Owners of medium-sized gardens want a short lawn without mowing it themselves, and without first burying a wire round every flower bed. We make garden machinery and need a robotic lawn mower that finds its own way by day and night, returns to our charging dock and leaves again unattended.

It will meet trees, chairs and toys, so it must notice a touch and stop. Anyone nearby must be able to halt it with one press on top, and the cutter must stop when the machine is lifted. It lives outdoors, is hosed down, and runs over stones, roots and wet clippings. The owner carries it with one hand, sets the cutting height without tools and changes worn blades at home.

We mould, stamp, weld, paint and assemble in our own plant. Our suppliers cover castings, forgings, sintered and machined parts, springs, rubber, extrusions, tube and sheet work, motors, cells and populated circuit boards.

| Item | Target or limit |
|---|---|
| Volume | 100,000 a year |
| Lawn | 800 m² within 12 h, charging included |
| Cutter | 200 mm wide, 2500 rpm |
| Cutting height | at least 25 to 50 mm |
| Slope | 40% |
| Supply | 18 V, 51 W on average, 50 min per charge |
| Size | 720 x 470 x 310 mm at most |
| Mass | 13 kg at most |
| Water and dirt | IP46 |
| Temperature | -10 to 50 °C |
| Safety | IEC 60335-2-107; cutter at rest within 2 s of stop or lift |
| Dock | two sprung jaws for 2 mm contacts, 161 mm above ground, 214 mm apart, 3 A |
| Factory cost | EUR 260 at most |

## Design

**What a 40% bank and one charge ask for**

A 40% slope is 21.8°. At the 13 kg limit the weight pulls back with 127.5 N x 0.371 = 47 N. I add a tenth of the load that presses on the slope, 12 N, for drag in grass. On two driven wheels of 102.5 mm radius that is 59 / 2 x 0.1025 = 3.0 N m each.

The average of 51 W for 50 minutes takes 42.5 Wh. Five cells at 18 V and 2.5 Ah would hold 45 Wh, too little once they age, so I use one row of five with 3 Ah, which hold 54 Wh. At 0.36 m/s, with 30 mm of overlap, one charge mows 0.36 x 0.17 x 3000 s = 184 m². With about an hour on the dock between runs, 12 hours give some 1,200 m² before turns, so 800 m² leaves a third for turning.

**Two driven wheels behind, two casters ahead**

Driving all four wheels would climb better. A second pair of drives adds about 1.6 kg, though, which takes an 11.7 kg machine to 13.3 kg, over the limit. Two rear wheels that also steer by their difference in speed need no steering gear. With about two thirds of the weight on them, the bank and the drag ask for a grip of (0.40 + 0.10) / 0.67 = 0.75, so the tyres carry staggered lugs 13.5 mm high.

Each caster hangs on one bent 8 mm stainless rod, open on one side so that grass falls out. A 60 N knock against the wheel's front acts 63 mm below the lower bush and gives 60 x 63 / 50 = 76 MPa in the rod.

**Seeing the edge without a wire**

Satellite positioning fades beside walls and under trees, and a camera fails at night. A lidar on the nose does neither. It takes about 5 W of the 51 W, and stands on a die-cast bracket, leaning 19° forward.

**A gearbox that fits beside the tub**

A motor in line with the axle would run into the main board, which lies flat between the wheels. I set it parallel, 107 mm from the axle, with three spur stages between: 54/13 x 58/13 x 60/13 = 85.5 to 1. The case is then only 43 mm wide, apart from the collar round the axle's seal.

A 25 W motor at 3000 rpm gives 0.08 N m, or about 5.8 N m at the wheel with 86% efficiency. The drive is rated at 3.5 N m, with 6 N m at peak, against the 3.0 N m needed.

At the peak the last pinion carries 6 / 0.03375 = 178 N on 7.4 mm of face, about 64 MPa at the tooth root. That is too much for acetal, so the last two gears are sintered steel. The first cluster gear is acetal, which runs quietly against the motor's steel pinion.

The axle runs in two 6001 bearings. With the whole mower on one wheel, 115 N acts 28.5 mm outside the outer bearing: 3.3 N m, or 19 MPa in the 12 mm journal.

**Blades that give way**

A rigid steel bar of 200 x 30 x 2 mm stores 11 J at 2500 rpm and puts it into whatever it hits. I hang three loose 2.5 g blades on a moulded disc instead. One blade carries about 0.6 J and swings back. Its own 14 N of centrifugal force holds it out. A 50 W motor drives the disc directly, so there is no belt or gear in the clippings.

**Cutting height on swinging links**

Guide rods would need bushes that stay free among grass juice. Two equal links, 106 mm long and 94 mm apart in height, keep the disc level on plain pins. Through 40 mm of travel the cutter also moves 6.6 mm forward, so the 76 mm hole in the floor is wider than the 60 mm motor cup. A rubber bellows closes the gap.

A motor could set the height, but it adds a drive, a sensor and a board channel to every mower. The cost limit decides for a knob. It turns a helical flight on which a finger of the cutter only rests, so the cutter rides up over a hump. About 10 N through 40 mm in 288° needs 80 N mm, and a leaf spring in a notch holds 250 N mm.

**A shell that feels, a tub that stays dry**

A rigid body would need some 2 m of contact strip round it. Here the whole outer shell floats on six rubber posts, and magnets in it move over Hall sensors inside the sealed chassis. At peak torque the drives stop the mower in 0.36² / (2 x 10) = 6.5 mm, so the nose may give 7 mm. Grass grips less than that, and three ribs of the tub take the rest.

The tub and its cover squeeze a foam seal from 4 to 2.8 mm under 14 screws. A membrane plug lets the air breathe. The stop button also works by magnet, so no wire pierces the cover for it.

**Materials and tools for 100,000 a year**

At this volume moulding pays for every large piece. Walls are 2.5 to 3 mm and drafted; the shell has 3.5 mm so that one gate fills its length. Outer pieces are ASA, which stands sunlight; the lid is polycarbonate, for its slim hinge pins. The tub, cover and handle are PP-GF30, which takes up no water and costs less than polyamide. PA6-GF30 is kept for gear cases, links and the disc, where pins and heat press on it.

**Contacts and leads**

Two nickel-plated bronze fins, 2 mm thick, meet the dock's jaws. Their leads are soldered, and plug on to the chassis through flat tabs, so no screw in plastic carries current. Combs under the cover keep the sensor leads off the links. The cutter's leads have a loop for its travel.

**Assembly and service**

Both drives are built and screwed to the tub from outside, followed by casters, cutter and links. The main board goes in next. The cover is built up with lidar, controls and deck, its leads are plugged in, and it is closed. Shell, skirt and bumper follow, then wheels, handle, disc and battery. The owner reaches the blades with one hex key from below, and the battery through a four-screw hatch.

**Check against the brief**

The model that follows does not yet have direct lift sensing at the tail, and this holds up its release.

- Volume: moulding suits it; cycle times and tool counts for 100,000 a year are to be worked out.
- Lawn: about 1,200 m² in 12 h before turns; to be tested.
- Cutter: 200 mm and 2500 rpm, met.
- Cutting height: 20 to 60 mm in five steps against 25 to 50 mm, met.
- Slope: torque met, 3.5 against 3.0 N m. Grip is to be tested, above all downhill, where the rear wheels are lighter.
- Supply: 18 V met; 51 W and 50 min to be tested. With 2.5 Ah cells the pack would have only 6% in hand, and an aged one would fall short. It has 3 Ah cells, at some extra cost: 18 x 3 = 54 Wh, of which 80% still leaves 43 Wh. That barely covers the 42.5 Wh, so the 50 minutes must be tested with an aged pack too.
- Size: about 645 x 420 x 279 mm against 720 x 470 x 310 mm, met.
- Mass: 11.7 kg against 13 kg, met.
- Carrying: the tail handle and its four screws in PP are not shown to hold 115 N and a jerk; to be worked out.
- IP46: to be tested, first at the nose corners, where cover screws stand 143 mm apart.
- Temperature: to be tested. The pack must not be charged below 0 °C or, with common cells, above 45 °C, so the controller keeps the charging current off while the pack's thermistor reads outside that range. The mower then waits out frost and the worst heat on the dock: does the buyer accept that?
- Safety: missed until a lift at the tail is sensed directly, then to be tested. I estimate 0.7 s for the disc to stop.
- Touch: sensed, but at 3 m/s² on wet grass the stop takes 0.36² / (2 x 3) = 22 mm, and the nose gives 7 mm. The controller must slow the mower near what the lidar sees; by how much is to be worked out.
- Finding its way: day and night by lidar; flat flower beds and unattended docking are to be tested.
- Dock: 2 mm fins at 160 to 162 mm, the middles of their front edges 214 mm apart, met; 6.3 mm tabs carry 3 A easily.
- Cost: not costed; a priced parts list against EUR 260 is due before release. The hand-set height, the PP tub and the standard bearings serve it.

Trade-offs that stay open:

- The acetal pinion sees about 33 MPa at peak torque, and its life must be tested; if it falls short, the cluster must be sintered steel.
- Lifting the nose drops the casters and is sensed directly. Lifting only the tail is so far read from the inertial sensor and wheel current. The handle sits there, so a lift by the handle or the rear shell must be sensed directly. To be worked out are a handle that gives a little under the mower's weight, how far the rear shell rises on its posts, and a magnet and Hall sensor for each that bumps and slopes do not trip.
- A bumped tail has only 3 mm of float. The controller therefore lets the mower reverse at 0.1 m/s at most, which slows the turns. If wet grass lets it brake at only 3 m/s², it stops in 0.1² / (2 x 3) = 1.7 mm; whether the sensors answer within the other 1.3 mm must be tested.
- At the lowest cut the bellows leans towards the height wheel, which is about 3 mm away at the highest, and may rub. Its top moves 6.6 mm that way, so the folds must be made smaller or the wheel moved.

design.py (build123d, millimetres) builds the pieces and their assembly, and ends with product, the parts list, where each made piece names the folder of its shop programs. Its other words: bodies: what moves as one, the first standing still; joins: how the copies of a body hold; joints: a tree, each at 0 in the pose drawn; holds_by: the pair that keeps a setting, or hand, or load; loose: taken away before the rest moves; lifted: off the floor for this move; flexible: thin and springy; stops: copies that meet at the end of a range; loops: pins that close a linkage; couples: gears, screws, belts and cables; rolls: how it runs on the floor; springs: their two ends; cables: drawn only; order: each copy with the way it comes from, and how far; show: about six seconds of the product at work; along: threaded on before the wire is fixed; slings: cloth or cord fast to two bodies; bends: pressed aside as the other moves; yearly: how many are made in a year; spec: the ratings, loads, sizes and flows of such a product; drives: what moves each axis. Part 1 of 4:

FILE: design.py
"""Robotic lawn mower, 18 V, with lidar, 200 mm cutting disc and floating shell.

The origin lies on the floor under the rear axle; +x is the rear, -y the left side.
Large mouldings are built in the mower's own coordinates, small pieces about their own axis.
"""
import math
from functools import cache

from build123d import *


# ---------------------------------------------------------------- mouldings and screws
WALL = 3.0  # of the large mouldings
DRAFT = 1.0
SIDES = (-1, 1)  # left, right
# thread-forming screws by thread size: pilot, clearance hole, boss, head
PILOT = {2.9: 2.3, 3.5: 2.8, 4.2: 3.3}
CLEAR = {2.9: 3.4, 3.5: 4.2, 4.2: 5.0}
BOSS = {2.9: 6.2, 3.5: 7.4, 4.2: 8.6}
HEAD = {2.9: 5.5, 3.5: 6.6, 4.2: 8.0}

# ---------------------------------------------------------------- axes
WHEEL_R, AXLE_Z = 102.5, 102.5
WHEEL_IN, WHEEL_OUT = 163, 208
CASTER_X, CASTER_Y, CASTER_R, CASTER_W, CASTER_TRAIL = -341, 117, 40, 46, 20
CUTTER_X, CUT_HIGH, CUT_LOW = -154, 60, 20

# ---------------------------------------------------------------- shell
SEAM_Z, NOSE_Z, CAGE_FOOT, ARCH_R = 101, 165, 88, 115
SHELL_WALL = 3.5  # one gate fills its whole length
# control cage: x at the foot, x at the top, crown z, shoulder y and z, shoulder round, hip y, foot y
SHELL_CAGE = [
    (-475, -475, 162, 142, 136, 22, 151, 160), (-440, -440, 182, 148, 160, 22, 156, 165), (-400, -400, 200, 154, 179, 24, 161, 171),
    (-350, -345, 219, 161, 197, 26, 167, 178), (-295, -280, 238, 167, 214, 28, 173, 184), (-240, -210, 251, 171, 227, 28, 176, 188),
    (-195, -148, 259, 173, 235, 28, 178, 190), (-165, -109, 263, 174, 239, 28, 179, 191), (-147, -88, 264, 175, 240, 28, 180, 192),
    (-128, -64, 265, 186, 238, 30, 201, 206), (-108, -40, 266, 188, 237, 28, 207, 210), (-55, -5, 266, 186, 236, 28, 208, 210),
    (10, 35, 265, 180, 236, 34, 209, 210), (70, 80, 262, 171, 237, 40, 210, 209), (120, 125, 255, 163, 237, 44, 208, 208),
    (175, 175, 244, 158, 230, 50, 204, 205)]
NOSE_PLAN = [(-460, 0), (-457, 50), (-447, 98), (-427, 136), (-396, 172), (-355, 225)]
NOSE_CORNER_X, CHEEK_X = -404, -351
# tail by height: x on the centre line, then x and y where the corner facet begins
TAIL_ROWS = [(80, 183, 176, 160), (218, 163, 152, 138), (275, 120, 106, 156)]
FACET_RUN = 1.34  # the corner facet runs this far forward for each mm outward
TAIL_OPENING = [(230, 80), (230, 97), (183.5, 101.5, 8), (143, 216, 22)]  # y, z, corner radius
TAIL_BROW_Z = 224
WINDOW = [(-310, 0), (-308, 40), (-299, 75), (-268, 97), (-210, 111), (-140, 117), (-60, 118), (10, 114), (60, 106), (82, 87), (88, 45), (90, 0)]
WINDOW_BEVEL, WINDOW_DROP, WINDOW_RIM, WINDOW_GAP = 6, 3.5, 8, 3
LIDAR_X, LIDAR_Z, LIDAR_TILT, LIDAR_HOLE = -364, 213, 19, 62
INTAKE_AT, INTAKE_WAY = (-110, -186, 185), (-0.55, -0.78, 0.3)
INTAKE = [(-145, -186, 123, 3), (-130, -198, 122, 3), (-107, -199, 176, 90), (-66, -195, 216, 14), (-92, -165, 242, 10), (-130, -180, 188, 140)]
MESH = [(-29, -65), (-16, -66), (0, -10), (24, 34), (8, 60), (0, 60), (-20, 1)]  # in the intake's plane
MESH_PITCH, MESH_CELL, MESH_DEEP, MESH_R, MESH_CENTRE = 5.2, 4.1, 0.7, 257, (-27, -15, -256)
FENDER_X, FENDER_Y, FENDER_Z = (-88, 96), 153, 204  # ribs inside the wheel arches
# screws from below into the shell: x, y, height of the boss's mouth
SKIRT_TOWERS = [(-407, 48, 176), (-290, 156, 190), (-168, 162, 206)]
TAIL_TOWERS = [(124, 84, 229)]
CORNER_SCREWS = [(110, 174, 156)]
BUMP_MAGNETS, BUMP_MAGNET_Z = [(-345, 70)], 174
POSTS, REAR_POSTS, POST_LONG = [(-390, 106), (-199, 157)], [(118, 32)], 55
FLOAT, FLOAT_AHEAD, BUMP_RIBS = 7, 3, (-36, 0, 36)  # of the shell when the nose or the tail is bumped, all that the gap round the deck allows; y of the ribs that stop it

# ---------------------------------------------------------------- skirt, nose panel and tail
SKIRT_Z, SKIRT_LIP_Z, SKIRT_END = 57, 65, -117
SKIRT_EDGE = [(-468, 0), (-466, 55), (-460, 105), (-443, 147), (-409, 178), (-360, 193), (-300, 199), (-230, 203), (-170, 206), (-135, 208), (-100, 210)]
SKIRT_TOP = [(-425, 0), (-423, 48), (-417, 88), (-405, 124), (-383, 153), (-349, 175), (-297, 183), (-230, 188), (-170, 191), (-135, 200), (-100, 208)]
SKIRT_SLOPE = [(SKIRT_LIP_Z, 0), (74, 0.15), (83, 0.36), (92, 0.64), (SEAM_Z, 1)]  # z, share of the way from edge to top
SKIRT_OPENING = [(-395, 80, 8), (-376, 96, 10), (-374, 140, 14), (-340, 166, 20), (-310, 169, 4), (-300, 145, 6), (-280, 145, 6), (-270, 165, 4),
                 (-217, 165, 4), (-211, 144, 8), (-158, 146, 8), (-152, 181, 4), (-90, 186)]
SKIRT_RIBS = [((-470, 20), (-400, 20)), ((-470, 62), (-400, 62)), ((-470, 102), (-405, 102)), ((-448, 146), (-398, 122)), ((-396, 190), (-370, 150)),
              *(((x, 212), (x, 140)) for x in (-345, -303, -262, -222, -182, -142))]
SKIRT_FIELD, FIELD_RISE, SKIRT_ARC = [(-462, 47, 12), (-420, 96), (-400, 96)], 2, (-352, 60)  # the raised field on the nose; x and radius of the rib round each caster
SKIRT_RIDGE_Y, CONTACT_X, CONTACT_Y = 26, -246, 172
STRIP, STRIP_LONG, TAB = 0.8, 32, (6.3, 8)  # thickness, length from the screw, and the tab for a 6.3 quick-connect
NOSE_FOOT = [(-424, 0), (-422, 48), (-416, 88), (-404, 123), (-382, 152), (-349, 172), (-320, 177)]
NOSE_TOP = [(-455, 0), (-452, 50), (-443, 94), (-424, 130), (-395, 153), (-349, 163), (-320, 167)]
NOSE_SCREWS, SLOT_Y, NOSE_GATE = [(-411, 0), (-385, 132)], 46, (-419, 0)
FIN = [(-461, 84, 2), (-453, 130, 9), (-430, 136, 1), (-418, 112, 4), (-436, 80, 4)]
NOSE_LUG = [(-450, 56), (-463, 72, 3), (-462, 79, 1), (-446, 79)]
FIN_SCREWS, FIN_LEAD, FIN_Z, FIN_THICK = [(-436, 90), (-426, 110)], (-426, 118), 160, 2
BUMPER_Z, SHELF_Z, PANEL_Z, BUMPER_GATE = 64, 156, 229, (128.4, 84)
BUMPER_EDGE = [(180, 0), (179, 55), (175, 108), (159, 146), (133, 181), (110, 198), (84, 211)]
BUMPER_TOP = [(171, 0), (169, 55), (162, 106), (147, 142), (122, 172), (97, 191), (72, 204)]
PANEL_TOP = [(146, 0), (144, 50), (139, 94), (128, 126), (106, 153), (84, 170), (62, 182)]
HANDLE_GAP = [(118, 50), (98, 118, 12)]  # y, z
LABEL_Y, LABEL_Z = 82, (166, 191)
# seen from the side
NOSE_SIDE = [(-500, SEAM_Z - 1), (CHEEK_X - 2, SEAM_Z - 1), (NOSE_CORNER_X - 0.6, NOSE_Z - 0.3, 13), (-500, NOSE_Z - 0.3)]
BUMPER_SIDE = [(112.6, BUMPER_Z - 0.2, 9), (230, BUMPER_Z - 0.2), (230, 170), (101.6, 170), (102, 142), (112, 116)]
PANEL_SIDE = [(230, SHELF_Z - 1), (230, 240), (105, 240), (106, 215), (122, 190), (124, SHELF_Z - 1)]

# ---------------------------------------------------------------- deck, lid, controls and stop button
SKIN = 2.5  # wall of deck, lid and tray
# x, crown z, crease y and z, edge y and z
DECK_ROWS = [(-322, 227, 58, 223, 128, 201), (-290, 236, 60, 232, 128, 210), (-240, 247, 65, 243, 128, 223), (-190, 256, 70, 252, 128, 234),
             (-138, 263, 74, 259, 128, 242), (-80, 268, 76, 264, 128, 245), (-30, 268, 76, 264, 128, 243), (20, 263, 75, 259, 128, 237),
             (65, 252, 72, 248, 128, 227), (106, 237, 70, 233, 128, 214)]
LID_SEAM_X, SEAM_GAP = -138, 0.8
LID_PLAN = [(-292, 0), (-290, 38), (-281, 72), (-252, 91), (-205, 105), (-160, 110), (-120, 112)]
TOP_PLAN = [(-304, 0), (-302, 39), (-293, 72), (-264, 93), (-209, 108), (-140, 114), (-60, 115), (10, 112), (62, 106), (90, 90), (98, 45), (99, 0)]
LID_FIN = (-201, -186, -157, 6, 7)  # x of tip, peak and tail, half width, height
HINGE_X, HINGE_Z, HINGE_Y, HINGE_ARM, TRUNNION, LID_OPEN = -296, 224.8, 35, 3, 6, 80
TRAY_Z, RIB_PITCH, GROOVE = 217, 5, 2
TRAY_SCREWS, LID_CATCHES, STRIKER_Z = [(-258, 62), (-152, 72)], [(-160, 90)], 238
STAY_X, STAY_Y, STAY_Z, STAY = (-215, -203), 66, 235.5, (8, 0.8)  # x on the lid and on the tray; width and thickness
KEYPAD_X, KEYPAD_Z, KEYPAD = -172, 209, (46, 104)
KEYPAD_GASKET, KEYPAD_GAP = 4, 2.4  # the foam, free and squeezed between the cover and the tray's frame
KEYS, KEYPAD_SCREWS, DISPLAY = [(-11, 33), (11, 33)], [(-18, 47), (18, 47)], (34, 44)  # from the keypad's centre
RECESS_Y, RECESS_X, RECESS_Z, GRIP_Y = 68, -120, 247, 60
STOP_X, STOP_TOP, STOP_SIZE, STOP_FLOOR, STOP_TRAVEL, STOP_GUIDE = -34, 279.3, (48, 80), 252, 3, 22
STOP_MAGNET_Z = 232  # south pole down: 13 mT at the sensor, 23 mT when pressed, 22 mT when pressed at a corner
STOP_POST, STOP_SLEEVE = 13.4, (234, 269)  # the button's post, and from and to of the sleeve that guides it
STOP_DRAINS, STOP_DRAIN_D = [(STOP_X + s * 16, 31) for s in SIDES], 4  # in the corners of the button's well
DECK_RIDGE_Y, DECK_SCREWS, DECK_SCREW_Z = 24.5, [(-98, 62), (36, 62)], 238
RAIN_X, RAIN_Y, RAIN_Z, RAIN_DISH, RAIN_FLOOR = 85, 2.75, 229, (6, 12), 241.5  # two electrodes in a dish between the ridges, open to the sky
RAIN_PINS = [(RAIN_X, RAIN_Y)]

# ---------------------------------------------------------------- chassis
FLOOR_Z, REAR_FLOOR_Z, FLANGE_Z, RIM_Z, STEP_X = 100, 62, 160, 168, -31
FLOOR_STEP, FLOOR_RING, FLOOR_DIMPLES = (-270, -226, 99, 8), (-339, 31), [(-292, FLOOR_Z), (-20, REAR_FLOOR_Z)]  # under the floor: x, x, y and height; x and diameter; x and z
TUB_DRAFT, DRIVE_Y, SEAL_GROOVE, FLANGE = 0.8, 113, 4.5, 6.5
TUB_PLAN = [(-380, 76, 10), (-366, 94, 12), (-362, 136, 16), (-164, 136, 14), (-145, DRIVE_Y, 10), (47, DRIVE_Y, 8), (60, 127, 9), (96, 127, 30)]
COVER_SCREWS = [(-391, 22), (-322, 147), (-236, 147), (-145, 130.5), (-20, 124), (72, 138), (107, 62)]
HOODS = [(-318, -118, 92, 204), (-128, 76, 90, 228)]  # x from and to, half width, top
WELL, WELL_TOP, BATTERY_GROMMET, BATTERY_PLUG = (-1, 73, -54, 54), 86, (20, 44), (60, 47)
CHARGE_GROMMET, SMALL_WAY, LARGE_WAY = (-238, 84), 12, 16  # the holes pass the leads' plugs; the grommets come threaded on the leads
HATCH, HATCH_SCREWS, HATCH_Z, HATCH_FLANK = (-14, 86, -75, 75), [(-7, 68), (78, 68)], 58.5, 40
HATCH_GASKET, BATTERY_PAD = 5, (20, 40, 3)  # the gasket is squeezed to 3.5, the pad to 2
HANDLE_SCREWS, HANDLE_TOP = [(63, 99), (78, 99)], 86
HANDLE = [(55, 109, 2), (138, 112, 24), (177, 86, 24), (177, -86, 24), (138, -112, 24), (55, -109, 2),
          (55, -88, 2), (130, -90, 10), (158, -72, 12), (158, 72, 12), (130, 90, 10), (55, 88, 2)]
BOARD_X, BOARD_Z, BOARD, BOARD_THICK = 9, 114, (150, 170), 1.6
BOARD_SCREWS, SPREADER_SCREWS = [(4, 46), (66, 46)], [(-60, 46)]
SPREADER, SPREADER_Z, THERMAL_PAD = (-67, -16, -66, 66), 110.8, (-43, -17, -33, 15)
PLUGS = {"left motor": (-8, -61), "left hall": (-8, -41), "cutter motor": (-8, -9), "cutter hall": (-8, 12), "right motor": (-8, 43), "right hall": (-8, 63), "battery": (44, 77), "charge": (62, 77),
         "lidar": (22, -78), "keypad": (48, -78), "left lift": (77, -38), "left bump": (77, -23), "stop": (77, -8), "rain": (77, 7), "right bump": (77, 22), "right lift": (77, 38)}
COMB_X, COMB_Y, COMB_Z, COMB_SLOT = (-285, -175), (99, 107, 115), 163, 3.6  # combs under the cover grip the leads of lidar, bump and lift sensors beside the links
HALL_BOARD, HALL_PITCH, HALL_DROP, HALL_PLUG, BOARD_CORNER = (22, 34), 26, 7, 6.5, 3
PEDESTAL_Y, LIDAR_DEEP, LIDAR_BOLTS = 39, 24, 13

# ---------------------------------------------------------------- wheel drive; s runs from the axle to the motor, w outward
DRIVE_TILT, CASE_R, CASE_W, CASE_SEAT, PLATE = 14, (43.5, 31), 43, 3.8, 3
STAGES = [(1.25, 13, 54), (1.0, 13, 58), (0.8, 13, 60)]  # module, pinion, wheel; from the axle to the motor, 85.5 : 1 in all
SHIFT, END_PLAY, FIRST_HUB = 0.3, 0.3, 24.2
GEAR_S = [sum(m * (a + b) / 2 for m, a, b in STAGES[:k]) for k in range(4)]
CASE_SCREWS, DRIVE_SCREWS = [(35, -35), (35, 35)], [(-39.2, 0), (70, -31), (70, 31), (133.3, 0)]  # from the plate into the case, and from outside through both into the tub
CASE_POSTS, DRIVE_PEG, DRIVE_BOSS = CASE_SCREWS + DRIVE_SCREWS, (27, 5, 3.8), 11.8  # the tub's peg: s, diameter, height; depth of its bosses
FACES = [((23.4, 31.4), (24, 33)), ((15.6, 23.4), (18.4, 23.4)), ((8.1, 16.1), (8.6, 15.6))]  # from and to along w: pinion, wheel
PIN_D, PIN_FOOT, PIN_LONG, AXLE_FLATS, GEAR_SEAT, GEAR_FLATS = 5, 1.3, (40, 28), 8.4, 15, 12.4
AXLE_SEAT, CASTER_SEAT, JOURNAL = 13.975, 10.96, 6.005  # radii: a light push fit on a 6001 bearing (0.3 kN), a grip on a 608, and the axle's journals, 12 k6
SEAL_TRACK, WHEEL_SEAT = 11.92, 10  # the track is 12 h11 for the shaft seal, so the outer bearing slides over it
BEARING_W, HUB_W, MOTOR_D, MOTOR_BOLTS = (4, 40), (62, 78), 36, 25
HUB_FLATS, HUB_FLANGE = 15, (19, 2)  # of the steel hub in each wheel

# ---------------------------------------------------------------- wheels; z runs outward from the inner face
WHEEL_W, TYRE_R, RIM_R, COVER_R, WEB_Z = WHEEL_OUT - WHEEL_IN, 89, 82.8, 78.4, 22
LUG_ROWS, LUG_FOOT, LUG_TIP, SPOKES, SPOKE_W, SPOKE_SCREW_R, WHEEL_PHASE = 24, 11.6, 3.8, 5, 21, 56, 23
STEM_D, STEM_BEND, STEM_SIDE, STEM_OVER, STEM_TOP, STEM_END, STEM_THREAD, COLLAR = 8, 12, 38, 86, 156, 22, (15, 13), 5
CASTER_BEARINGS, BEARING_PLAY, COLLAR_D, COLLAR_BORE = (-21, 4), 0.2, 12, 7.95
SWIVEL_Z, BUSH, BUSH_FLANGE, TOWER_D = (103, 133), (8.2, 10, 10), (15, 1), 17  # the bushes' outer faces; bore, outside, length
CASTER_DROP, NUT_HIGH, LIFT_MAGNET = 10, 9.2, (8.2, 15, 3.5)  # off the ground the stem drops, and the field at its sensor falls from 40 to 11 mT

# ---------------------------------------------------------------- cutter, as set to its highest
CUT_R, DISC_R, BLADE_R, BLADE, BLADE_BEVEL, HUB_BOLT_R = 100, 82.5, 73, (35, 18, 0.6), 20, 11.5
BLADE_ANGLES, BLADE_INSERT = (90, 210, 330), (5.6, 8.1)  # hole and length of a standard M4 heat-set insert, 6.3 over its knurl
DISC_Z, HUB_Z, GUARD_Z, GUARD_FOOT, MOTOR_Z = 61, 69, 75, 54, 90
GUARD_PLAN = [(-290, 112), (-138, 117, 60), (-85, 90, 60), (-20, 76)]
GUARD_ENDS = [(-244, 140), (-256, 0, 500), (-244, -140), (-49, -140), (-49, 140)]
CUP_R, CUP_TOP, CUP_BOLT_R, YOKE_BOLT_R, CUTTER_BOLT_R, OPENING_R, OPENING_TOP = 30, 173, 38, 20, 18, 38, 109
MOTOR_SLEEVE = (4.3, 6, 3)  # the motor's screws clamp these, not the guard's plastic
PIVOT_X, PIVOT_Z, CARRIER_PIN_Z, LINK_Y, EAR_Y, EAR_BORE = -260, (87, 181), (90, 184), (50, 59), (59.4, 63.6), 6.2
LINK_LONG = math.hypot(CUTTER_X - PIVOT_X, CARRIER_PIN_Z[0] - PIVOT_Z[0])
LINK_TILT = math.degrees(math.atan2(CARRIER_PIN_Z[0] - PIVOT_Z[0], CUTTER_X - PIVOT_X))
BRACKET_SCREWS = [(-272, 52), (-272, 26)]  # under the floor, on the towers
LINK_DROP = LINK_TILT + math.degrees(math.asin((CUT_HIGH - CUT_LOW - CARRIER_PIN_Z[0] + PIVOT_Z[0]) / LINK_LONG))
CAM_X, CAM_Z, CAM_R, CAM_TURN, HEIGHT_STEPS = -228, 108, 22, 288, 5
WORM_Z, WORM_D, WORM_DRAFT, WORM_WAIST, WORM_SHAFT, DETENT_TOP = (112, 186), 14.8, 0.9, 172, (91, 171), 116
FLIGHT, FINGER_Z, FINGER, FINGER_TIP, SHAFT_TOP, KNOB_Z = 3.6, CUP_TOP + 1, (4, 9), 18, 232, 221
LEAF, LEAF_BEND, LEAF_ARM, LEAF_SLOPES, LEAF_FREE = (8, 0.8), 3.2, 22, (8, 45), 3  # wide and thick; inner radius; root to nose; degrees of arm and nose; bent so much further than it sits
DETENT_R, NOTCH_SINK, NOTCH_FLANK, LEAF_Z = 20, 1, 40, 120
DETENT_SCREWS = [(CAM_X - DETENT_R, LEAF_ARM + y) for y in (5, 16)]


# ================================================================ shapes that the pieces are built from
def tan(degrees):
    return math.tan(math.radians(degrees))


def polar(r, degrees):
    return r * math.cos(math.radians(degrees)), r * math.sin(math.radians(degrees))


def pairs(half):
    """Each point (x, y, ...) on the left and on the right."""
    return [(p[0], s * p[1], *p[2:]) for p in half for s in (SIDES if p[1] else (1,))]


def whole(half):
    """A symmetric outline from its half, which runs from front to rear or back at y >= 0."""
    return [*half, *((p[0], -p[1], *p[2:]) for p in reversed(half) if p[1])]


def outline(points, grow=0.0, z=0.0):
    """A polygon through (x, y) or (x, y, corner radius), grown all round."""
    corners = [Vector(p[0], p[1], z) for p in points]
    turn = math.copysign(1, sum(a.X * b.Y - b.X * a.Y for a, b in zip(corners, corners[1:] + corners[:1])))
    spots = []
    for k, (p, c) in enumerate(zip(points, corners)):
        u, v = (c - corners[k - 1]).normalized(), (corners[(k + 1) % len(points)] - c).normalized()
        bend = math.atan2(u.cross(v).Z, u.dot(v))
        c = c + Vector(u.Y + v.Y, -u.X - v.X).normalized() * (turn * grow / math.cos(bend / 2))
        if len(p) < 3 or not p[2]:
            spots.append([c])
            continue
        r = max(p[2] + grow * turn * math.copysign(1, bend), 0.3)
        leg = r * math.tan(abs(bend) / 2)
        spots.append([c - u * leg, c + (v - u).normalized() * (r / math.cos(bend / 2) - r), c + v * leg])
    edges = []
    for here, there in zip(spots, spots[1:] + spots[:1]):
        if len(here) == 3:
            edges.append(Edge.make_three_point_arc(*here))
        if (there[0] - here[-1]).length > 1e-6:
            edges.append(Edge.make_line(here[-1], there[0]))
    return Wire(edges)


def oblong(x0, x1, y0, y1, r=0.0):
    return [(x0, y0, r), (x1, y0, r), (x1, y1, r), (x0, y1, r)]


def stepped(points, *levels, on=Plane.XY):
    """The outline carried through levels (z, grow)."""
    return on * Solid.make_loft([outline(points, grow, z) for z, grow in levels], ruled=True)


def drafted(points, z0, z1, draft=DRAFT, grow=0.0, on=Plane.XY):
    """The outline at z0, narrowing toward z1."""
    if not draft:
        return on * Solid.extrude(Face(outline(points, grow, z0)), (0, 0, z1 - z0))
    return stepped(points, (z0, grow), (z1, grow - abs(z1 - z0) * tan(draft)), on=on)


SIDE_VIEW = Plane((0, 0, 0), x_dir=(1, 0, 0), z_dir=(0, -1, 0))  # (x, z), toward the left
REAR_VIEW = Plane.YZ  # (y, z), toward the rear


def profile_cut(points, grow=0.0):
    """A side profile, right across the mower."""
    return drafted(points, -300, 300, 0, grow, SIDE_VIEW)


def peg(x, y, d, z0, z1, draft=0.6, on=Plane.XY):
    """A round boss or hole, d across at z0, narrowing toward z1."""
    at, h = Plane((x, y, z0), x_dir=(1, 0, 0), z_dir=(0, 0, z1 - z0)), abs(z1 - z0)
    return on * (Solid.make_cone(d / 2, d / 2 - h * tan(draft), h, at) if draft else Solid.make_cylinder(d / 2, h, at))


def turned(profile, x=0.0, y=0.0):
    """A profile (r, z) or (r, z, corner radius) turned about an upright axis."""
    return Pos(x, y) * Solid.revolve(SIDE_VIEW * Face(outline(profile)), 360, Axis.Z)


def bosses(places, size, top, root):
    """Screw bosses that stand from root to top."""
    return [peg(x, y, BOSS[size], top, root, -0.6) for x, y, *_ in places]


def pilots(places, size, top, bottom):
    """Blind pilot holes with a lead-in, from top to bottom."""
    way, r = math.copysign(1, bottom - top), PILOT[size] / 2
    return [turned([(0, top - way), (r + 0.5, top - way), (r + 0.5, top), (r + 0.07, top + way * 0.6), (r + 0.07 - abs(bottom - top) * tan(0.6), bottom), (0, bottom)], x, y) for x, y, *_ in places]


def holes(places, d, z0, z1, draft=0.0):
    return [peg(x, y, d, z0, z1, draft) for x, y, *_ in places]


def rib(a, b, thick, z0, z1, draft=0.6):
    """A straight rib from a to b, thick at z0 and thinner at z1."""
    n = (Vector(b) - Vector(a)).normalized() * (thick / 2)
    return drafted([(p[0] + s * n.Y, p[1] - s * n.X) for p, s in ((a, 1), (b, 1), (b, -1), (a, -1))], z0, z1, draft)


def faired(points, steps):
    """Points on the cubic B-spline of a control polygon; it starts and ends on the polygon."""
    p = [points[0] * 2 - points[1], *points, points[-1] * 2 - points[-2]]
    out = []
    for i in range(len(points) - 1):
        for t in (k / steps for k in range(steps)):
            out.append((p[i] * (1 - t) ** 3 + p[i + 1] * (3 * t**3 - 6 * t * t + 4) + p[i + 2] * (1 + 3 * t + 3 * t * t - 3 * t**3) + p[i + 3] * t**3) / 6)
    return [*out, points[-1]]


def inset(net, wall, axis, centre):
    """A net of points moved inward by wall; each point keeps its place along axis."""
    out = []
    for i, row in enumerate(net):
        out.append([])
        for j, p in enumerate(row):
            n = (net[min(i + 1, len(net) - 1)][j] - net[max(i - 1, 0)][j]).cross(row[min(j + 1, len(row) - 1)] - row[max(j - 1, 0)]).normalized()
            n = n - axis * n.dot(axis)
            out[-1].append(p + n * (math.copysign(1, n.dot(centre - p)) * wall / n.dot(n)))
    return out


def arch(points):
    """A smooth curve through the points, closed by a straight line."""
    return Wire([Edge.make_spline(points, parameters=list(range(len(points)))), Edge.make_line(points[-1], points[0])])


def across(half, z=0.0):
    """A plan curve from the left end over the centre line to the right end."""
    return [Vector(x, -y, z) for x, y in half[:0:-1]] + [Vector(x, y, z) for x, y in half]


def grown(points, by, closed=False):
    """A level curve moved to its left."""
    near = [(points[k - 1], points[(k + 1) % len(points)]) if closed else (points[max(k - 1, 0)], points[min(k + 1, len(points) - 1)]) for k in range(len(points))]
    return [p + Vector(a.Y - b.Y, b.X - a.X).normalized() * by for p, (a, b) in zip(points, near)]


def ring(points):
    return Wire([Edge.make_spline(points, periodic=True, parameters=list(range(len(points) + 1)))])


def below(z):
    return Solid.make_box(1400, 800, 600, Plane((-800, -400, z - 600)))


def above(z):
    return Solid.make_box(1400, 800, 600, Plane((-800, -400, z)))


def height(solid, x, y):
    return max(p.Z for p, _ in solid.find_intersection_points(Axis((x, y, 0), (0, 0, 1))))


def one(shape):
    """The largest solid of a result."""
    return max((s for part in (shape if isinstance(shape, list) else [shape]) for s in part.solids()), key=lambda s: s.volume)


# ================================================================ the skin
def hoop(x_foot, x_top, crown, y, z, r, hip_y, foot_y):
    top = [(v, crown - (crown - z) * (v / y) ** 2.4) for v in (0, 0.3 * y, 0.58 * y, y - r)]
    hip_z = z - min(r, 0.35 * (z - CAGE_FOOT))
    side = [(y, z), (hip_y, hip_z), ((hip_y + foot_y) / 2 + 1.7, (hip_z + CAGE_FOOT) / 2), (foot_y, CAGE_FOOT)]
    half = [Vector(x_foot + (x_top - x_foot) * min((w - CAGE_FOOT) / (z - CAGE_FOOT), 1) ** 1.8, v, w) for v, w in top + side]
    return faired([Vector(p.X, -p.Y, p.Z) for p in half[:0:-1]] + half, 2)


@cache
def hull_net(wall):
    net = list(zip(*(faired(line, 2) for line in zip(*(hoop(*row) for row in SHELL_CAGE)))))
    return inset(net, wall, Vector(1, 0, 0), Vector(0, 0, CAGE_FOOT))


@cache
def hull(wall=0.0):
    """The shell's top and sides, wall deep under the surface."""
    return Solid.make_loft([arch([Vector(p.X, p.Y, CAGE_FOOT - 2 * wall) if j in (0, len(row) - 1) else p for j, p in enumerate(row)]) for row in hull_net(wall)])


def ends(wall=0.0):
    """What bounds the shell at nose and tail: the nose's lip, the corner facets and the brow."""
    wires = []
    for k, (z, middle, x, y) in enumerate(TAIL_ROWS):
        back, reach = wall * (1.01, 1.1, 1.36)[k], 240
        nose = [p + Vector(0.025 * (z - NOSE_Z), 0, 0) for p in grown(across(NOSE_PLAN, z), -wall)]
        corner = [Vector(x - back, s * (y - 0.5 * back), z) for s in SIDES]
        wide = [Vector(c.X - FACET_RUN * (reach - abs(c.Y)), s * reach, z) for s, c in zip(SIDES, corner)]
        wires.append(Wire([Edge.make_spline(nose), Edge.make_line(nose[-1], wide[1]), Edge.make_line(wide[1], corner[1]),
                           Edge.make_spline([corner[1], Vector(middle - back, 0, z), corner[0]]), Edge.make_line(corner[0], wide[0]), Edge.make_line(wide[0], nose[0])]))
    return Solid.make_loft(wires, ruled=True)


@cache
def skin(wall=0.0):
    return one(hull(wall) & ends(wall))


def hem(rise=0.0):
    """All that lies under the shell's lower edge: nose, cheek, seam and wheel arch."""
    edge = [(-520, 0), (-520, NOSE_Z), (NOSE_CORNER_X, NOSE_Z, 14), (CHEEK_X, SEAM_Z, 8), (-ARCH_R - 2, SEAM_Z), (-ARCH_R + 2, AXLE_Z + ARCH_R - 3, ARCH_R - 6),
            (ARCH_R - 6, AXLE_Z + ARCH_R - 3, ARCH_R - 6), (ARCH_R - 1, SEAM_Z), (240, SEAM_Z), (240, 0)]
    return profile_cut(edge, rise)


def tail_opening(grow=0.0):
    """The opening under the brow, seen from behind."""
    return drafted([*TAIL_OPENING, (0, TAIL_BROW_Z, 1800), *((-y, *rest) for y, *rest in TAIL_OPENING[::-1])], 105, 240, 0, grow, REAR_VIEW)


@cache
def window_edge():
    return [Vector(x, y, height(hull(), x, y)) for x, y in whole(WINDOW)]


def window(*levels, rim=0):
    """The top window as a plug: levels are (grow, height over the shell's surface); the first levels of a rim reach down toward the deck."""
    foot = lambda p, rise: min(rise, height(deck_skin(), p.X, p.Y) + WINDOW_GAP - p.Z)
    loops = [[q + Vector(0, 0, foot(p, rise) if k < rim else rise) for p, q in zip(window_edge(), grown(window_edge(), grow, True))] for k, (grow, rise) in enumerate(levels)]
    loops = [[Vector(p.X, p.Y, 190) for p in grown(loops[0], -4, True)], *loops, [Vector(p.X, p.Y, 290) for p in grown(loops[-1], 1.5, True)]]
    return Solid.make_loft([ring(loop) for loop in loops], ruled=True)


def intake_plane(side=-1):
    way = Vector(INTAKE_WAY[0], -side * INTAKE_WAY[1], INTAKE_WAY[2])
    return Plane((INTAKE_AT[0], -side * INTAKE_AT[1], INTAKE_AT[2]), x_dir=Vector(0, 0, 1).cross(way), z_dir=way)


def intake_outline(side=-1):
    flat = [intake_plane(side).to_local_coords(Vector(x, -side * y, z)) for x, y, z, _ in INTAKE]
    return [(p.X, p.Y, corner[3]) for p, corner in zip(flat, INTAKE)]


LIDAR_PLACE = Location((LIDAR_X, 0, LIDAR_Z), (0, -LIDAR_TILT, 0))


@cache
def skirt_skin(wall=0.0):
    edge, top = across(SKIRT_EDGE), across(SKIRT_TOP)
    net = [[a + (b - a) * share + Vector(0, 0, z) for a, b in zip(edge, top)] for z, share in SKIRT_SLOPE]
    return [[Vector(SKIRT_EDGE[-1][0] + wall, p.Y, p.Z) if j in (0, len(row) - 1) else p for j, p in enumerate(row)] for row in inset(net, wall, Vector(0, 0, 1), Vector(-250, 0, 0))]


def skirt_body(wall=0.0):
    net = skirt_skin(wall)
    lip = [Vector(SKIRT_EDGE[-1][0] + wall, p.Y, p.Z) if j in (0, len(net[0]) - 1) else p for j, p in enumerate(grown(across(SKIRT_EDGE, SKIRT_Z - wall), 0.5 - wall))]
    slope, foot = Solid.make_loft([arch(row) for row in net]), Solid.make_loft([arch(lip), arch(net[0])], ruled=True)
    return one(slope.fuse(foot) & below(SEAM_Z - wall)) if wall else one(slope.fuse(foot))


def wrap(rows, wall=0.0, centre=(-150, 0, 0)):
    """A body through plan curves (half, z) that wraps round the nose or the tail."""
    net = inset([across(half, z) for half, z in rows], wall, Vector(0, 0, 1), Vector(centre))
    return Solid.make_loft([arch(row) for row in net], ruled=True)


@cache
def deck_skin(wall=0.0):
    """Lid and deck: a crown between two creases, and a facet to each side."""
    wires = []
    for x, crown, y, z, edge_y, edge_z in DECK_ROWS:
        x, crown, z, edge_z = x + math.copysign(wall, x) * (x in (DECK_ROWS[0][0], DECK_ROWS[-1][0])), crown - wall * 1.02, z - wall * 1.04, edge_z - wall * 1.1
        side = [(x, edge_y + wall, 180 - wall), (x, edge_y + wall, edge_z), (x, y, z)]
        points = [Vector(p[0], -p[1], p[2]) for p in side] + [Vector(p) for p in side[::-1]]
        wires.append(Wire([Edge.make_spline([a, (x, 0, crown), b]) if k == 2 else Edge.make_line(a, b) for k, (a, b) in enumerate(zip(points, points[1:] + points[:1]))]))
    return Solid.make_loft(wires)


# ================================================================ shell, skirt, nose and tail
def intake_cut(side, grow=0.0):
    return drafted([(x, z, r) for x, _, z, r in INTAKE], -side * (FENDER_Y + 3), -side * 250, -0.6, grow - 0.3, SIDE_VIEW)


def make_shell():
    screws = pairs(SKIRT_TOWERS + TAIL_TOWERS + CORNER_SCREWS)
    rim = window((-3, -WINDOW_RIM), (2.0, -WINDOW_RIM), (2.5, -WINDOW_DROP - 2), (WINDOW_BEVEL + 3, -1.4), rim=2)
    room = skin(SHELL_WALL).cut(rim, *(rib((FENDER_X[0], s * FENDER_Y), (FENDER_X[1], s * FENDER_Y), 1.4, FENDER_Z, 262, -0.55) for s in SIDES), *(peg(x, y, BOSS[3.5], z, 280, -0.6) for x, y, z in screws), *(peg(x, y, 14, BUMP_MAGNET_Z, 240, -0.6) for x, y in pairs(BUMP_MAGNETS)))
    with BuildPart() as shell:
        add(skin(), clean=False)
        add([hem(), tail_opening(), window((0, -WINDOW_DROP), (WINDOW_BEVEL * 1.4, 1.4))], mode=Mode.SUBTRACT, clean=False)
        add(room, mode=Mode.SUBTRACT, clean=False)
        add([*(intake_cut(s) for s in SIDES), peg(LIDAR_X, 0, LIDAR_HOLE, 180, 250, 0),
             *(hole for x, y, z in screws for hole in pilots([(x, y)], 3.5, z, min(z + 30, height(skin(SHELL_WALL), x, y) - 1.5))),
             *(peg(x, y, 10.1, BUMP_MAGNET_Z - 1, BUMP_MAGNET_Z + 3, 0).fuse(peg(x, y, 9, BUMP_MAGNET_Z, height(skin(SHELL_WALL), x, y) - 2)) for x, y in pairs(BUMP_MAGNETS))],
            mode=Mode.SUBTRACT, clean=False)
    return one(shell.part)


def intake_patch(grow):
    """The shell's inner surface at the left intake, in the intake's own coordinates."""
    inner = max(hull(SHELL_WALL + 0.15).faces(), key=lambda face: face.area)
    return intake_plane().to_local_coords((inner & drafted(intake_outline(), -40, 30, 0, grow, intake_plane())).faces()[0])


def mesh_ball(sink=0.0):
    return Solid.make_sphere(MESH_R - sink, Plane(MESH_CENTRE, x_dir=(0, 0, -1), z_dir=(1, 0, 0)))


def make_left_insert():
    edge, patch, cells = intake_outline(), intake_patch(6), []
    fields = [Face(outline(edge, -2.9 - MESH_CELL * 0.55)), Face(outline(MESH))]
    for row in range(-15, 16):
        for column in range(-7, 7):
            x, y = (column + row % 2 / 2) * MESH_PITCH, row * MESH_PITCH * math.sqrt(3) / 2
            if all(field.is_inside((x, y, 0)) for field in fields):
                u, v = x - MESH_CENTRE[0], y - MESH_CENTRE[1]
                w = math.sqrt(MESH_R**2 - u * u - v * v)
                floor = [(x + a, y + b, MESH_CENTRE[2] + w - MESH_DEEP - (a * u + b * v) / w) for a, b in (polar(MESH_CELL / math.sqrt(3), 30 + 60 * k) for k in range(6))]
                cells.append(Solid.extrude(Face(Wire.make_polygon(floor)), (0, 0, 2)))
    with BuildPart() as insert:
        extrude(Pos(0, 0, -1) * patch, 15, dir=(0, 0, -1), clean=False)
        add(drafted(edge, 8, -30, 1, 0.4), mode=Mode.INTERSECT, clean=False)  # cup
        extrude(patch, 2.2, dir=(0, 0, -1), clean=False)  # flange behind the shell's wall
        add([mesh_ball(2.2), one(drafted(edge, 12, -20, 1, -1.9).cut(mesh_ball())), drafted(oblong(-60, 60, 59.5, 80), 12, -30, 0)], mode=Mode.SUBTRACT, clean=False)
        add(cells, mode=Mode.SUBTRACT, clean=False)  # honeycomb
    return one(insert.part)


def make_right_insert():
    with BuildPart() as insert:
        add(mirror(cached(make_left_insert), Plane.YZ, mode=Mode.PRIVATE), clean=False)
    return one(insert.part)


@cache
def cached(make):
    return make()


def tower(x, y, foot, top, grow=0.0):
    """A hollow screw tower's outside, or with a negative grow its inside."""
    return peg(x, y, 13.6 + 2 * grow, top + grow, foot, -1.0)


def skirt_field(wall=0.0):
    """The nose's slope, raised within a bevelled border."""
    plan = whole(SKIRT_FIELD)
    return one(stepped(plan, (SKIRT_LIP_Z + 1, -wall), (SEAM_Z - wall, -4 - wall)) & Pos(0, 0, FIELD_RISE) * skirt_body(wall))


def make_skirt():
    ledge, towers = SEAM_Z - WALL, pairs(SKIRT_TOWERS)
    ribs = [rib((a[0], s * a[1]), (b[0], s * b[1]), 2.0, ledge + 1, SKIRT_LIP_Z - 2, 0.55) for a, b in SKIRT_RIBS for s in SIDES]
    ribs += [rib((-282, s * 180), (SKIRT_END + 4, s * 186), 2.0, ledge + 1, SKIRT_LIP_Z - 1, 0.55) for s in SIDES]
    ribs += [rib((SKIRT_END - 0.7, s * 183), (SKIRT_END - 0.7, s * 215), 2.8, ledge + 1, SKIRT_Z + 1, 0.55) for s in SIDES]
    ribs += [peg(SKIRT_ARC[0], s * CASTER_Y, 2 * SKIRT_ARC[1] + 2, ledge + 1, 89).cut(peg(SKIRT_ARC[0], s * CASTER_Y, 2 * SKIRT_ARC[1] - 2, ledge + 2, 88, -0.6)) for s in SIDES]
    sweeps = [peg(CASTER_X - FLOAT / 2, s * CASTER_Y, 136 + FLOAT / 2, 40, 88) for s in SIDES]
    sockets = [peg(x, y, 24, ledge + 1, ledge - 6).cut(peg(x, y, 20, ledge + 2, ledge - 7, -0.6)) for x, y in pairs(POSTS)]
    room = one(skirt_body(WALL).fuse(skirt_field(WALL))).cut(*(r.cut(*sweeps) for r in ribs), *sockets, *bosses([(CONTACT_X, s * CONTACT_Y) for s in SIDES], 2.9, ledge - 8, ledge + 1))
    with BuildPart() as skirt:
        add([skirt_body(), skirt_field()])
        for s in SIDES:  # two low ridges on the nose
            y = s * SKIRT_RIDGE_Y
            add(Solid.make_loft([Wire.make_polygon([(x, y - w, z - h), (x, y + w, z - h), (x, y + 0.4, z), (x, y - 0.4, z)]) for x, z, w, h in ((-453, 84.2, 1.4, 1.6), (-438, 96.4, 3.4, 3.6), (-428, 100.8, 2.6, 2))], ruled=True))
        add([tower(x, y, SEAM_Z - 1, z) for x, y, z in towers])
        add(room, mode=Mode.SUBTRACT)
        add([drafted(whole(SKIRT_OPENING), 110, 50, -0.6), drafted(oblong(SKIRT_END, 0, -250, 250), 110, 50, -0.6)], mode=Mode.SUBTRACT)
        add([*(tower(x, y, ledge - 0.5, z, -2.4) for x, y, z in towers), *(peg(x, y, CLEAR[3.5], z - 4, z + 1, 0) for x, y, z in towers),
             *holes(pairs(POSTS), 5.6, ledge - 1, SEAM_Z + 1), *holes(pairs(NOSE_SCREWS), CLEAR[3.5], ledge - 1, SEAM_Z + 1),
             *pilots([(CONTACT_X, s * CONTACT_Y) for s in SIDES], 2.9, ledge - 8, ledge + 1.6)], mode=Mode.SUBTRACT)
        add(peg(*NOSE_GATE, 5, SEAM_Z + 1, SEAM_Z - 0.8), mode=Mode.SUBTRACT)  # clears the nose panel's gate
    return one(skirt.part)


def blend(foot, top, share):
    return [(a[0] + (b[0] - a[0]) * share, a[1] + (b[1] - a[1]) * share) for a, b in zip(foot, top)]


def nose_plan(z):
    return blend(NOSE_FOOT, NOSE_TOP, (z - SEAM_Z) / (NOSE_Z - SEAM_Z))


def nose_body(wall=0.0):
    body = wrap([(NOSE_FOOT, SEAM_Z), (nose_plan(NOSE_Z + 2), NOSE_Z + 2)], wall)
    return one(body & above(SEAM_Z + wall)) if wall else body


def nose_slot(wall=0.0):
    """A slot under the shell's lip; the wall stands upright behind it."""
    back = wrap([(nose_plan(NOSE_Z - 11), NOSE_Z - 16), (nose_plan(NOSE_Z - (10 if wall else 12)), NOSE_Z + 8)], wall)
    return one(drafted(oblong(-470, -430, -SLOT_Y - wall, SLOT_Y + wall), NOSE_Z - 6.5 - 3 * wall, NOSE_Z + 6, -3).cut(back))


NOSE_FLANGE = [(-416, 70, 8), (-406, 88, 8), (-405, 112, 8), (-388, 123, 6), (-377, 128, 5), (-374, 147, 8), (-346, 166), (-300, 166)]

def make_nose_panel():
    room = nose_body(SKIN).cut(nose_slot(SKIN), *bosses(pairs(NOSE_SCREWS), 3.5, SEAM_Z + 14, SEAM_Z), *bosses(pairs(FIN_SCREWS), 2.9, FIN_Z, 110))
    with BuildPart() as panel:
        add(nose_body())
        add(profile_cut(NOSE_SIDE), mode=Mode.INTERSECT)
        add([drafted([(x, s * y, *r) for x, y, *r in NOSE_LUG], NOSE_Z - 0.3, NOSE_Z - 4.5, 8) for s in SIDES])  # they lead the dock's springs onto the fins
        add(room, mode=Mode.SUBTRACT)
        add([drafted([(-416, 12), (-405, 7, 4), (-405, -7, 4), (-416, -12), *[(x, -y, *r) for x, y, *r in NOSE_FLANGE], *NOSE_FLANGE[::-1]], SEAM_Z - 2, SEAM_Z + SKIN + 0.5, 0),
             *(peg(x, y, 18, SEAM_Z - 2, SEAM_Z + SKIN + 0.4, 0) for x, y, _ in pairs(SKIRT_TOWERS[:1])),
             nose_slot(), *(drafted([(x, s * y, r) for x, y, r in FIN], FIN_Z, NOSE_Z + 3, -3, 0.3) for s in SIDES),
             *pilots(pairs(NOSE_SCREWS), 3.5, SEAM_Z, SEAM_Z + 12), *pilots(pairs(FIN_SCREWS), 2.9, FIN_Z, FIN_Z - 9.5)], mode=Mode.SUBTRACT)
    return one(panel.part)


def make_nose_fin():
    """A charging contact: the dock's springs close on it."""
    with BuildPart() as fin:
        with BuildSketch():
            add(Face(outline(FIN)))
            with Locations(*FIN_SCREWS):
                Circle(CLEAR[2.9] / 2, mode=Mode.SUBTRACT)
            with Locations(FIN_LEAD):
                Circle(1.1, mode=Mode.SUBTRACT)  # for the soldered lead
        extrude(amount=FIN_THICK)
    return fin.part


def make_contact_strip():
    """The terminal between shell and chassis: the fin's lead is soldered in, that of the chassis plugs on the tab. The screw carries no current."""
    with BuildPart() as strip:
        with BuildSketch():
            with Locations((0, 6)):
                RectangleRounded(12, STRIP_LONG + 6, 2, align=(Align.CENTER, Align.MAX))
            with Locations((0, -STRIP_LONG)):
                RectangleRounded(TAB[0], 2 * TAB[1], 1)
            Circle(CLEAR[2.9] / 2, mode=Mode.SUBTRACT)
            with Locations((0, 6 - STRIP_LONG)):
                Circle(1.1, mode=Mode.SUBTRACT)  # for the soldered lead
        extrude(amount=STRIP)
    return strip.part


def bumper_body(wall=0.0):
    body = wrap([(BUMPER_EDGE, BUMPER_Z), (BUMPER_TOP, SHELF_Z)], wall, (0, 0, 0))
    return one(body & below(SHELF_Z - wall)).fuse(Solid.extrude(body.faces().sort_by(Axis.Z)[0], (0, 0, -4))) if wall else body


def handle_gap(grow=0.0):
    return drafted(whole([(z, y, *r) for y, z, *r in HANDLE_GAP]), 130, 220, 0, grow, Plane((0, 0, 0), x_dir=(0, 0, 1), z_dir=(1, 0, 0)))


SHELF_OPENING = [(146, 66, 6), (113, 72, 5), (113, 97, 5), (138, 104, 6), (122, 148, 8), (101, 166, 4), (101, 220), (40, 220)]


def make_rear_bumper():
    towers, corners = pairs(TAIL_TOWERS), pairs(CORNER_SCREWS)
    with BuildPart() as bumper:
        add([bumper_body(), one(wrap([(BUMPER_EDGE, BUMPER_Z), (BUMPER_TOP, SHELF_Z)], -3.5, (0, 0, 0)) & handle_gap(3))])  # with a bead round the handle's gap
        add(profile_cut(BUMPER_SIDE), mode=Mode.INTERSECT)
        add([tower(x, y, SHELF_Z - 1, z - SKIN) for x, y, z in towers])
        add(bumper_body(WALL), mode=Mode.SUBTRACT)
        add([handle_gap(), drafted(whole(SHELF_OPENING), SHELF_Z - WALL - 0.3, SHELF_Z + 0.3, 0) & wrap([(BUMPER_TOP, 140), (BUMPER_TOP, 170)], WALL + 1, (0, 0, 0)),
             *(tower(x, y, SHELF_Z - WALL - 0.5, z - SKIN, -2.4) for x, y, z in towers), *(peg(x, y, CLEAR[3.5], z - 7, z + 1, 0) for x, y, z in towers + corners)], mode=Mode.SUBTRACT)
    return one(bumper.part)


def panel_body(wall=0.0):
    body = wrap([(BUMPER_TOP, SHELF_Z), (PANEL_TOP, PANEL_Z)], wall, (0, 0, 0))
    return one(body & below(PANEL_Z - wall)).fuse(Solid.extrude(body.faces().sort_by(Axis.Z)[0], (0, 0, -4))) if wall else body


REAR_POST_TOP = FLANGE_Z + WALL + POST_LONG


def make_rear_panel():
    seats, edge = pairs(REAR_POSTS), blend(BUMPER_TOP, PANEL_TOP, (LABEL_Z[1] - 1 - SHELF_Z) / (PANEL_Z - SHELF_Z))
    run_out = wrap([(edge, LABEL_Z[1] - 4), (edge, LABEL_Z[1] + 4)])  # the field's upper edge stands upright
    with BuildPart() as panel:
        add(panel_body())
        add(profile_cut(PANEL_SIDE), mode=Mode.INTERSECT)
        add(panel_body(SKIN).cut(*(peg(x, y, 21, REAR_POST_TOP, PANEL_Z, -3) for x, y in seats)), mode=Mode.SUBTRACT)
        add([*(peg(x, y, 16, REAR_POST_TOP + SKIN, PANEL_Z + 1, -3) for x, y in seats), *holes(seats, 5.6, REAR_POST_TOP - 1, PANEL_Z),
             *holes(pairs(TAIL_TOWERS), CLEAR[3.5], PANEL_Z - 4, PANEL_Z + 1)], mode=Mode.SUBTRACT)
        add(peg(*BUMPER_GATE, 5, PANEL_Z - SKIN - 1, PANEL_Z - SKIN + 0.8), mode=Mode.SUBTRACT)  # clears the bumper's gate
        add(drafted(oblong(-LABEL_Y, LABEL_Y, *LABEL_Z, 5), 140, 200, 0, 0, REAR_VIEW).cut(panel_body(0.2), run_out), mode=Mode.SUBTRACT)  # field for the warning signs
    return one(panel.part)


# ================================================================ deck, control tray, lid and stop button
def plan_prism(half, grow, z0=190, z1=290, closed=False):
    """A plan curve as a prism that widens upward by the draft; grow holds at the tray's floor."""
    points = [Vector(x, y) for x, y in whole(half)] if closed else across(half)
    loops = [[Vector(p.X, p.Y, z) for p in grown(points, grow + (z - TRAY_Z) * tan(0.6), closed)] for z in (z0, z1)]
    return Solid.make_loft([ring(loop) if closed else arch(loop) for loop in loops], ruled=True)


def ahead(x):
    return drafted(oblong(-500, x, -250, 250), 150, 300, 0)


def stop_outline():
    return oblong(-STOP_SIZE[0] / 2, STOP_SIZE[0] / 2, -STOP_SIZE[1] / 2, STOP_SIZE[1] / 2, 11)


def deck_ridge(y):
    """A ridge that slopes down gently while the deck falls away faster under it."""
    rows = [(54, 254.2, 2.2, 3), (83, 251.2, 4.9, 9.3)]
    return Solid.make_loft([Wire.make_polygon([(x, y - w, z - h), (x, y + w, z - h), (x, y + 0.6, z), (x, y - 0.6, z)]) for x, z, w, h in rows], ruled=True)


def deck_recess(grow=0.0):
    return drafted(oblong(LID_SEAM_X - 20, RECESS_X, -RECESS_Y, RECESS_Y, 5), RECESS_Z - grow, 280, -8, grow - 1)


def deck_well(grow=0.0):
    return Pos(STOP_X, 0) * drafted(stop_outline(), STOP_FLOOR + SKIN - grow, 280, -1, 0.7 + grow)


def rain_dish(grow=0.0):
    (long, wide), x = RAIN_DISH, RAIN_X
    return drafted(oblong(x - long / 2, x + long / 2, -wide / 2, wide / 2, 2.5), RAIN_FLOOR - grow, 252, -8, 0.87 * grow)


def make_deck():
    ridges = [s * DECK_RIDGE_Y for s in SIDES]
    room = deck_skin(SKIN).cut(deck_recess(SKIN), deck_well(2.2), *bosses(pairs(DECK_SCREWS), 3.5, DECK_SCREW_Z, 275), rain_dish(SKIN),
                               drafted(oblong(RAIN_X - 3, RAIN_X + 3, -RAIN_Y - 3, RAIN_Y + 3, 2.9), RAIN_Z + 3, RAIN_FLOOR, -0.6))
    scoops = [drafted(oblong(49, 120, y - 9, y + 9, 5), 200, 280, 0) for y in ridges]
    with BuildPart() as deck:
        add(deck_skin(), clean=False)
        add([one(scoop.cut(Pos(0, 0, -0.8) * deck_skin())) for scoop in scoops], mode=Mode.SUBTRACT, clean=False)
        add([*(one(deck_ridge(y).cut(Pos(0, 0, -1.8) * deck_skin())) for y in ridges), one(Pos(STOP_X, 0) * drafted(stop_outline(), 262, 280, 0, 5) & Pos(0, 0, 1.2) * deck_skin()).cut(Pos(0, 0, -1.2) * deck_skin())], clean=False)
        add(plan_prism(TOP_PLAN, -0.4, closed=True), mode=Mode.INTERSECT, clean=False)
        add(room, mode=Mode.SUBTRACT, clean=False)
        add([ahead(LID_SEAM_X + SEAM_GAP / 2), deck_recess(), deck_well(), rain_dish()], mode=Mode.SUBTRACT, clean=False)
        add([peg(STOP_X, 0, STOP_POST + 4.8, STOP_FLOOR + 1 + way * 0.5, z) for way, z in zip(SIDES, STOP_SLEEVE)], clean=False)  # the button's sleeve
        add([*holes([(STOP_X, s * STOP_GUIDE) for s in SIDES], 8.2, STOP_FLOOR - 1, STOP_FLOOR + 4), peg(STOP_X, 0, STOP_POST + 0.38, STOP_SLEEVE[0] - 1, STOP_TOP, -0.6), peg(STOP_X, 0, STOP_POST + 2.4, STOP_SLEEVE[1], STOP_SLEEVE[1] - 2, 30),
             *(hole for x, y in pairs(DECK_SCREWS) for hole in pilots([(x, y)], 3.5, DECK_SCREW_Z, height(deck_skin(SKIN), x, y))),
             *holes(pairs(RAIN_PINS), 2.94, RAIN_Z, 248), *holes(pairs(STOP_DRAINS), STOP_DRAIN_D, STOP_FLOOR - 1, STOP_FLOOR + 4, -DRAFT)], mode=Mode.SUBTRACT, clean=False)
    return one(deck.part)


def make_stop_button():
    foot = STOP_FLOOR + SKIN + STOP_TRAVEL
    with BuildPart() as cap:
        add(drafted(stop_outline(), foot, STOP_TOP, 1.5))
        fillet(cap.edges().group_by(Axis.Z)[-1], 3.5)
        add(drafted(stop_outline(), STOP_TOP - 0.3, STOP_TOP + 1, -30, -6), mode=Mode.SUBTRACT)  # the top's field
        add(drafted(stop_outline(), foot - 1, STOP_TOP - 2.4, 1.5, -2.2), mode=Mode.SUBTRACT)
        add([*bosses([(0, s * STOP_GUIDE) for s in SIDES], 3.5, STOP_FLOOR, STOP_TOP - 1), peg(0, 0, STOP_POST, STOP_MAGNET_Z, STOP_TOP - 1, -0.6)])
        add([*pilots([(0, s * STOP_GUIDE) for s in SIDES], 3.5, STOP_FLOOR, STOP_TOP - 3), peg(0, 0, 10.1, STOP_MAGNET_Z - 1, STOP_MAGNET_Z + 3, 0), peg(0, 0, 9.4, STOP_MAGNET_Z + 2, STOP_TOP - 2.4)], mode=Mode.SUBTRACT)
    return cap.part


def lid_fin(sink=0.0):
    tip, peak, tail, half, high = LID_FIN
    z = [height(deck_skin(), x, 0) - 1 for x in (tip, peak, tail)]
    rows = [(tip, z[0], 1.2, 1.2), (peak, z[1], half + 0.8, high + 1), (tail, z[2], 1.2, 1.2)]
    return Pos(0, 0, -sink) * Solid.make_loft([Wire.make_polygon([(x, -w, v), (x, w, v), (x, 0.3, v + h), (x, -0.3, v + h)]) for x, v, w, h in rows], ruled=True)


def hinge_arm(side):
    """A knuckle that reaches under the ribbed surround to its trunnion."""
    y, profile = -side * HINGE_Y, [polar(2, 110), (5.2, 4), (5.4, 8.6), (14, 10.6), (13.6, 2.8), polar(2, 290)]
    arm = drafted(profile, y - HINGE_ARM / 2, y + HINGE_ARM / 2, 0, 0, SIDE_VIEW)
    return Pos(HINGE_X, 0, HINGE_Z) * one(arm.fuse(peg(0, 0, 4, y + side * HINGE_ARM / 2, y - side * (HINGE_ARM / 2 + TRUNNION), 0, SIDE_VIEW)).clean())


def trunnion_ways(grow=0.0):
    """Gaps in the tray's wall through which the lid's trunnions slide in."""
    return [drafted(oblong(HINGE_X, HINGE_X + 16 + grow, s * (HINGE_Y - HINGE_ARM / 2 - 0.3), s * (HINGE_Y + HINGE_ARM / 2 + TRUNNION + 0.4)), 236, 205, -3) for s in SIDES]


CATCH_Z = STRIKER_Z + 2.4  # where the lid's magnets lie on the heads of the striker screws


def stay_spots(end):
    """The screws of the two stays, in the lid (0) or in the tray (1)."""
    return pairs([(STAY_X[end], STAY_Y)])


def make_lid():
    under = lambda x, y: height(deck_skin(SKIN), x, y) - 0.2
    with BuildPart() as lid:
        add(deck_skin(), clean=False)
        add(plan_prism(LID_PLAN, 0), mode=Mode.INTERSECT, clean=False)
        add(ahead(LID_SEAM_X - SEAM_GAP / 2), mode=Mode.INTERSECT, clean=False)
        add(deck_skin(SKIN).cut(*(peg(x, y, 8.8, CATCH_Z, 260, -1) for x, y in pairs(LID_CATCHES)), *bosses(stay_spots(0), 2.9, STAY_Z, 260)), mode=Mode.SUBTRACT, clean=False)
        add([lid_fin(), *(hinge_arm(s) for s in SIDES)], clean=False)
        add([lid_fin(3.6), *pilots(stay_spots(0), 2.9, STAY_Z, under(STAY_X[0], STAY_Y)),
             *(peg(x, y, 6.1, CATCH_Z - 1, CATCH_Z + 3, 0).fuse(peg(x, y, 5.2, CATCH_Z, under(x, y) - 0.8)) for x, y in pairs(LID_CATCHES))], mode=Mode.SUBTRACT, clean=False)
    return one(lid.part)


def keypad_spots(half):
    return [(KEYPAD_X + x, y) for x, y in pairs(half)]


def keypad_outline(grow=0.0):
    return oblong(KEYPAD_X - KEYPAD[0] / 2 - grow, KEYPAD_X + KEYPAD[0] / 2 + grow, -KEYPAD[1] / 2 - grow, KEYPAD[1] / 2 + grow, 3 + grow)


def tray_well(grow=0.0):
    return one(plan_prism(LID_PLAN, grow - 4, TRAY_Z + SKIN - grow) & drafted(oblong(-400, LID_SEAM_X - 3 + grow, -200, 200), 210, 290, -0.6))


def lid_grip():
    """A notch in the tray's rear wall, through which the fingers reach from the deck's recess under the lid."""
    return drafted(oblong(LID_SEAM_X - 8, LID_SEAM_X + 40, 1 - GRIP_Y, GRIP_Y - 1), RECESS_Z + 1, 280, -5)
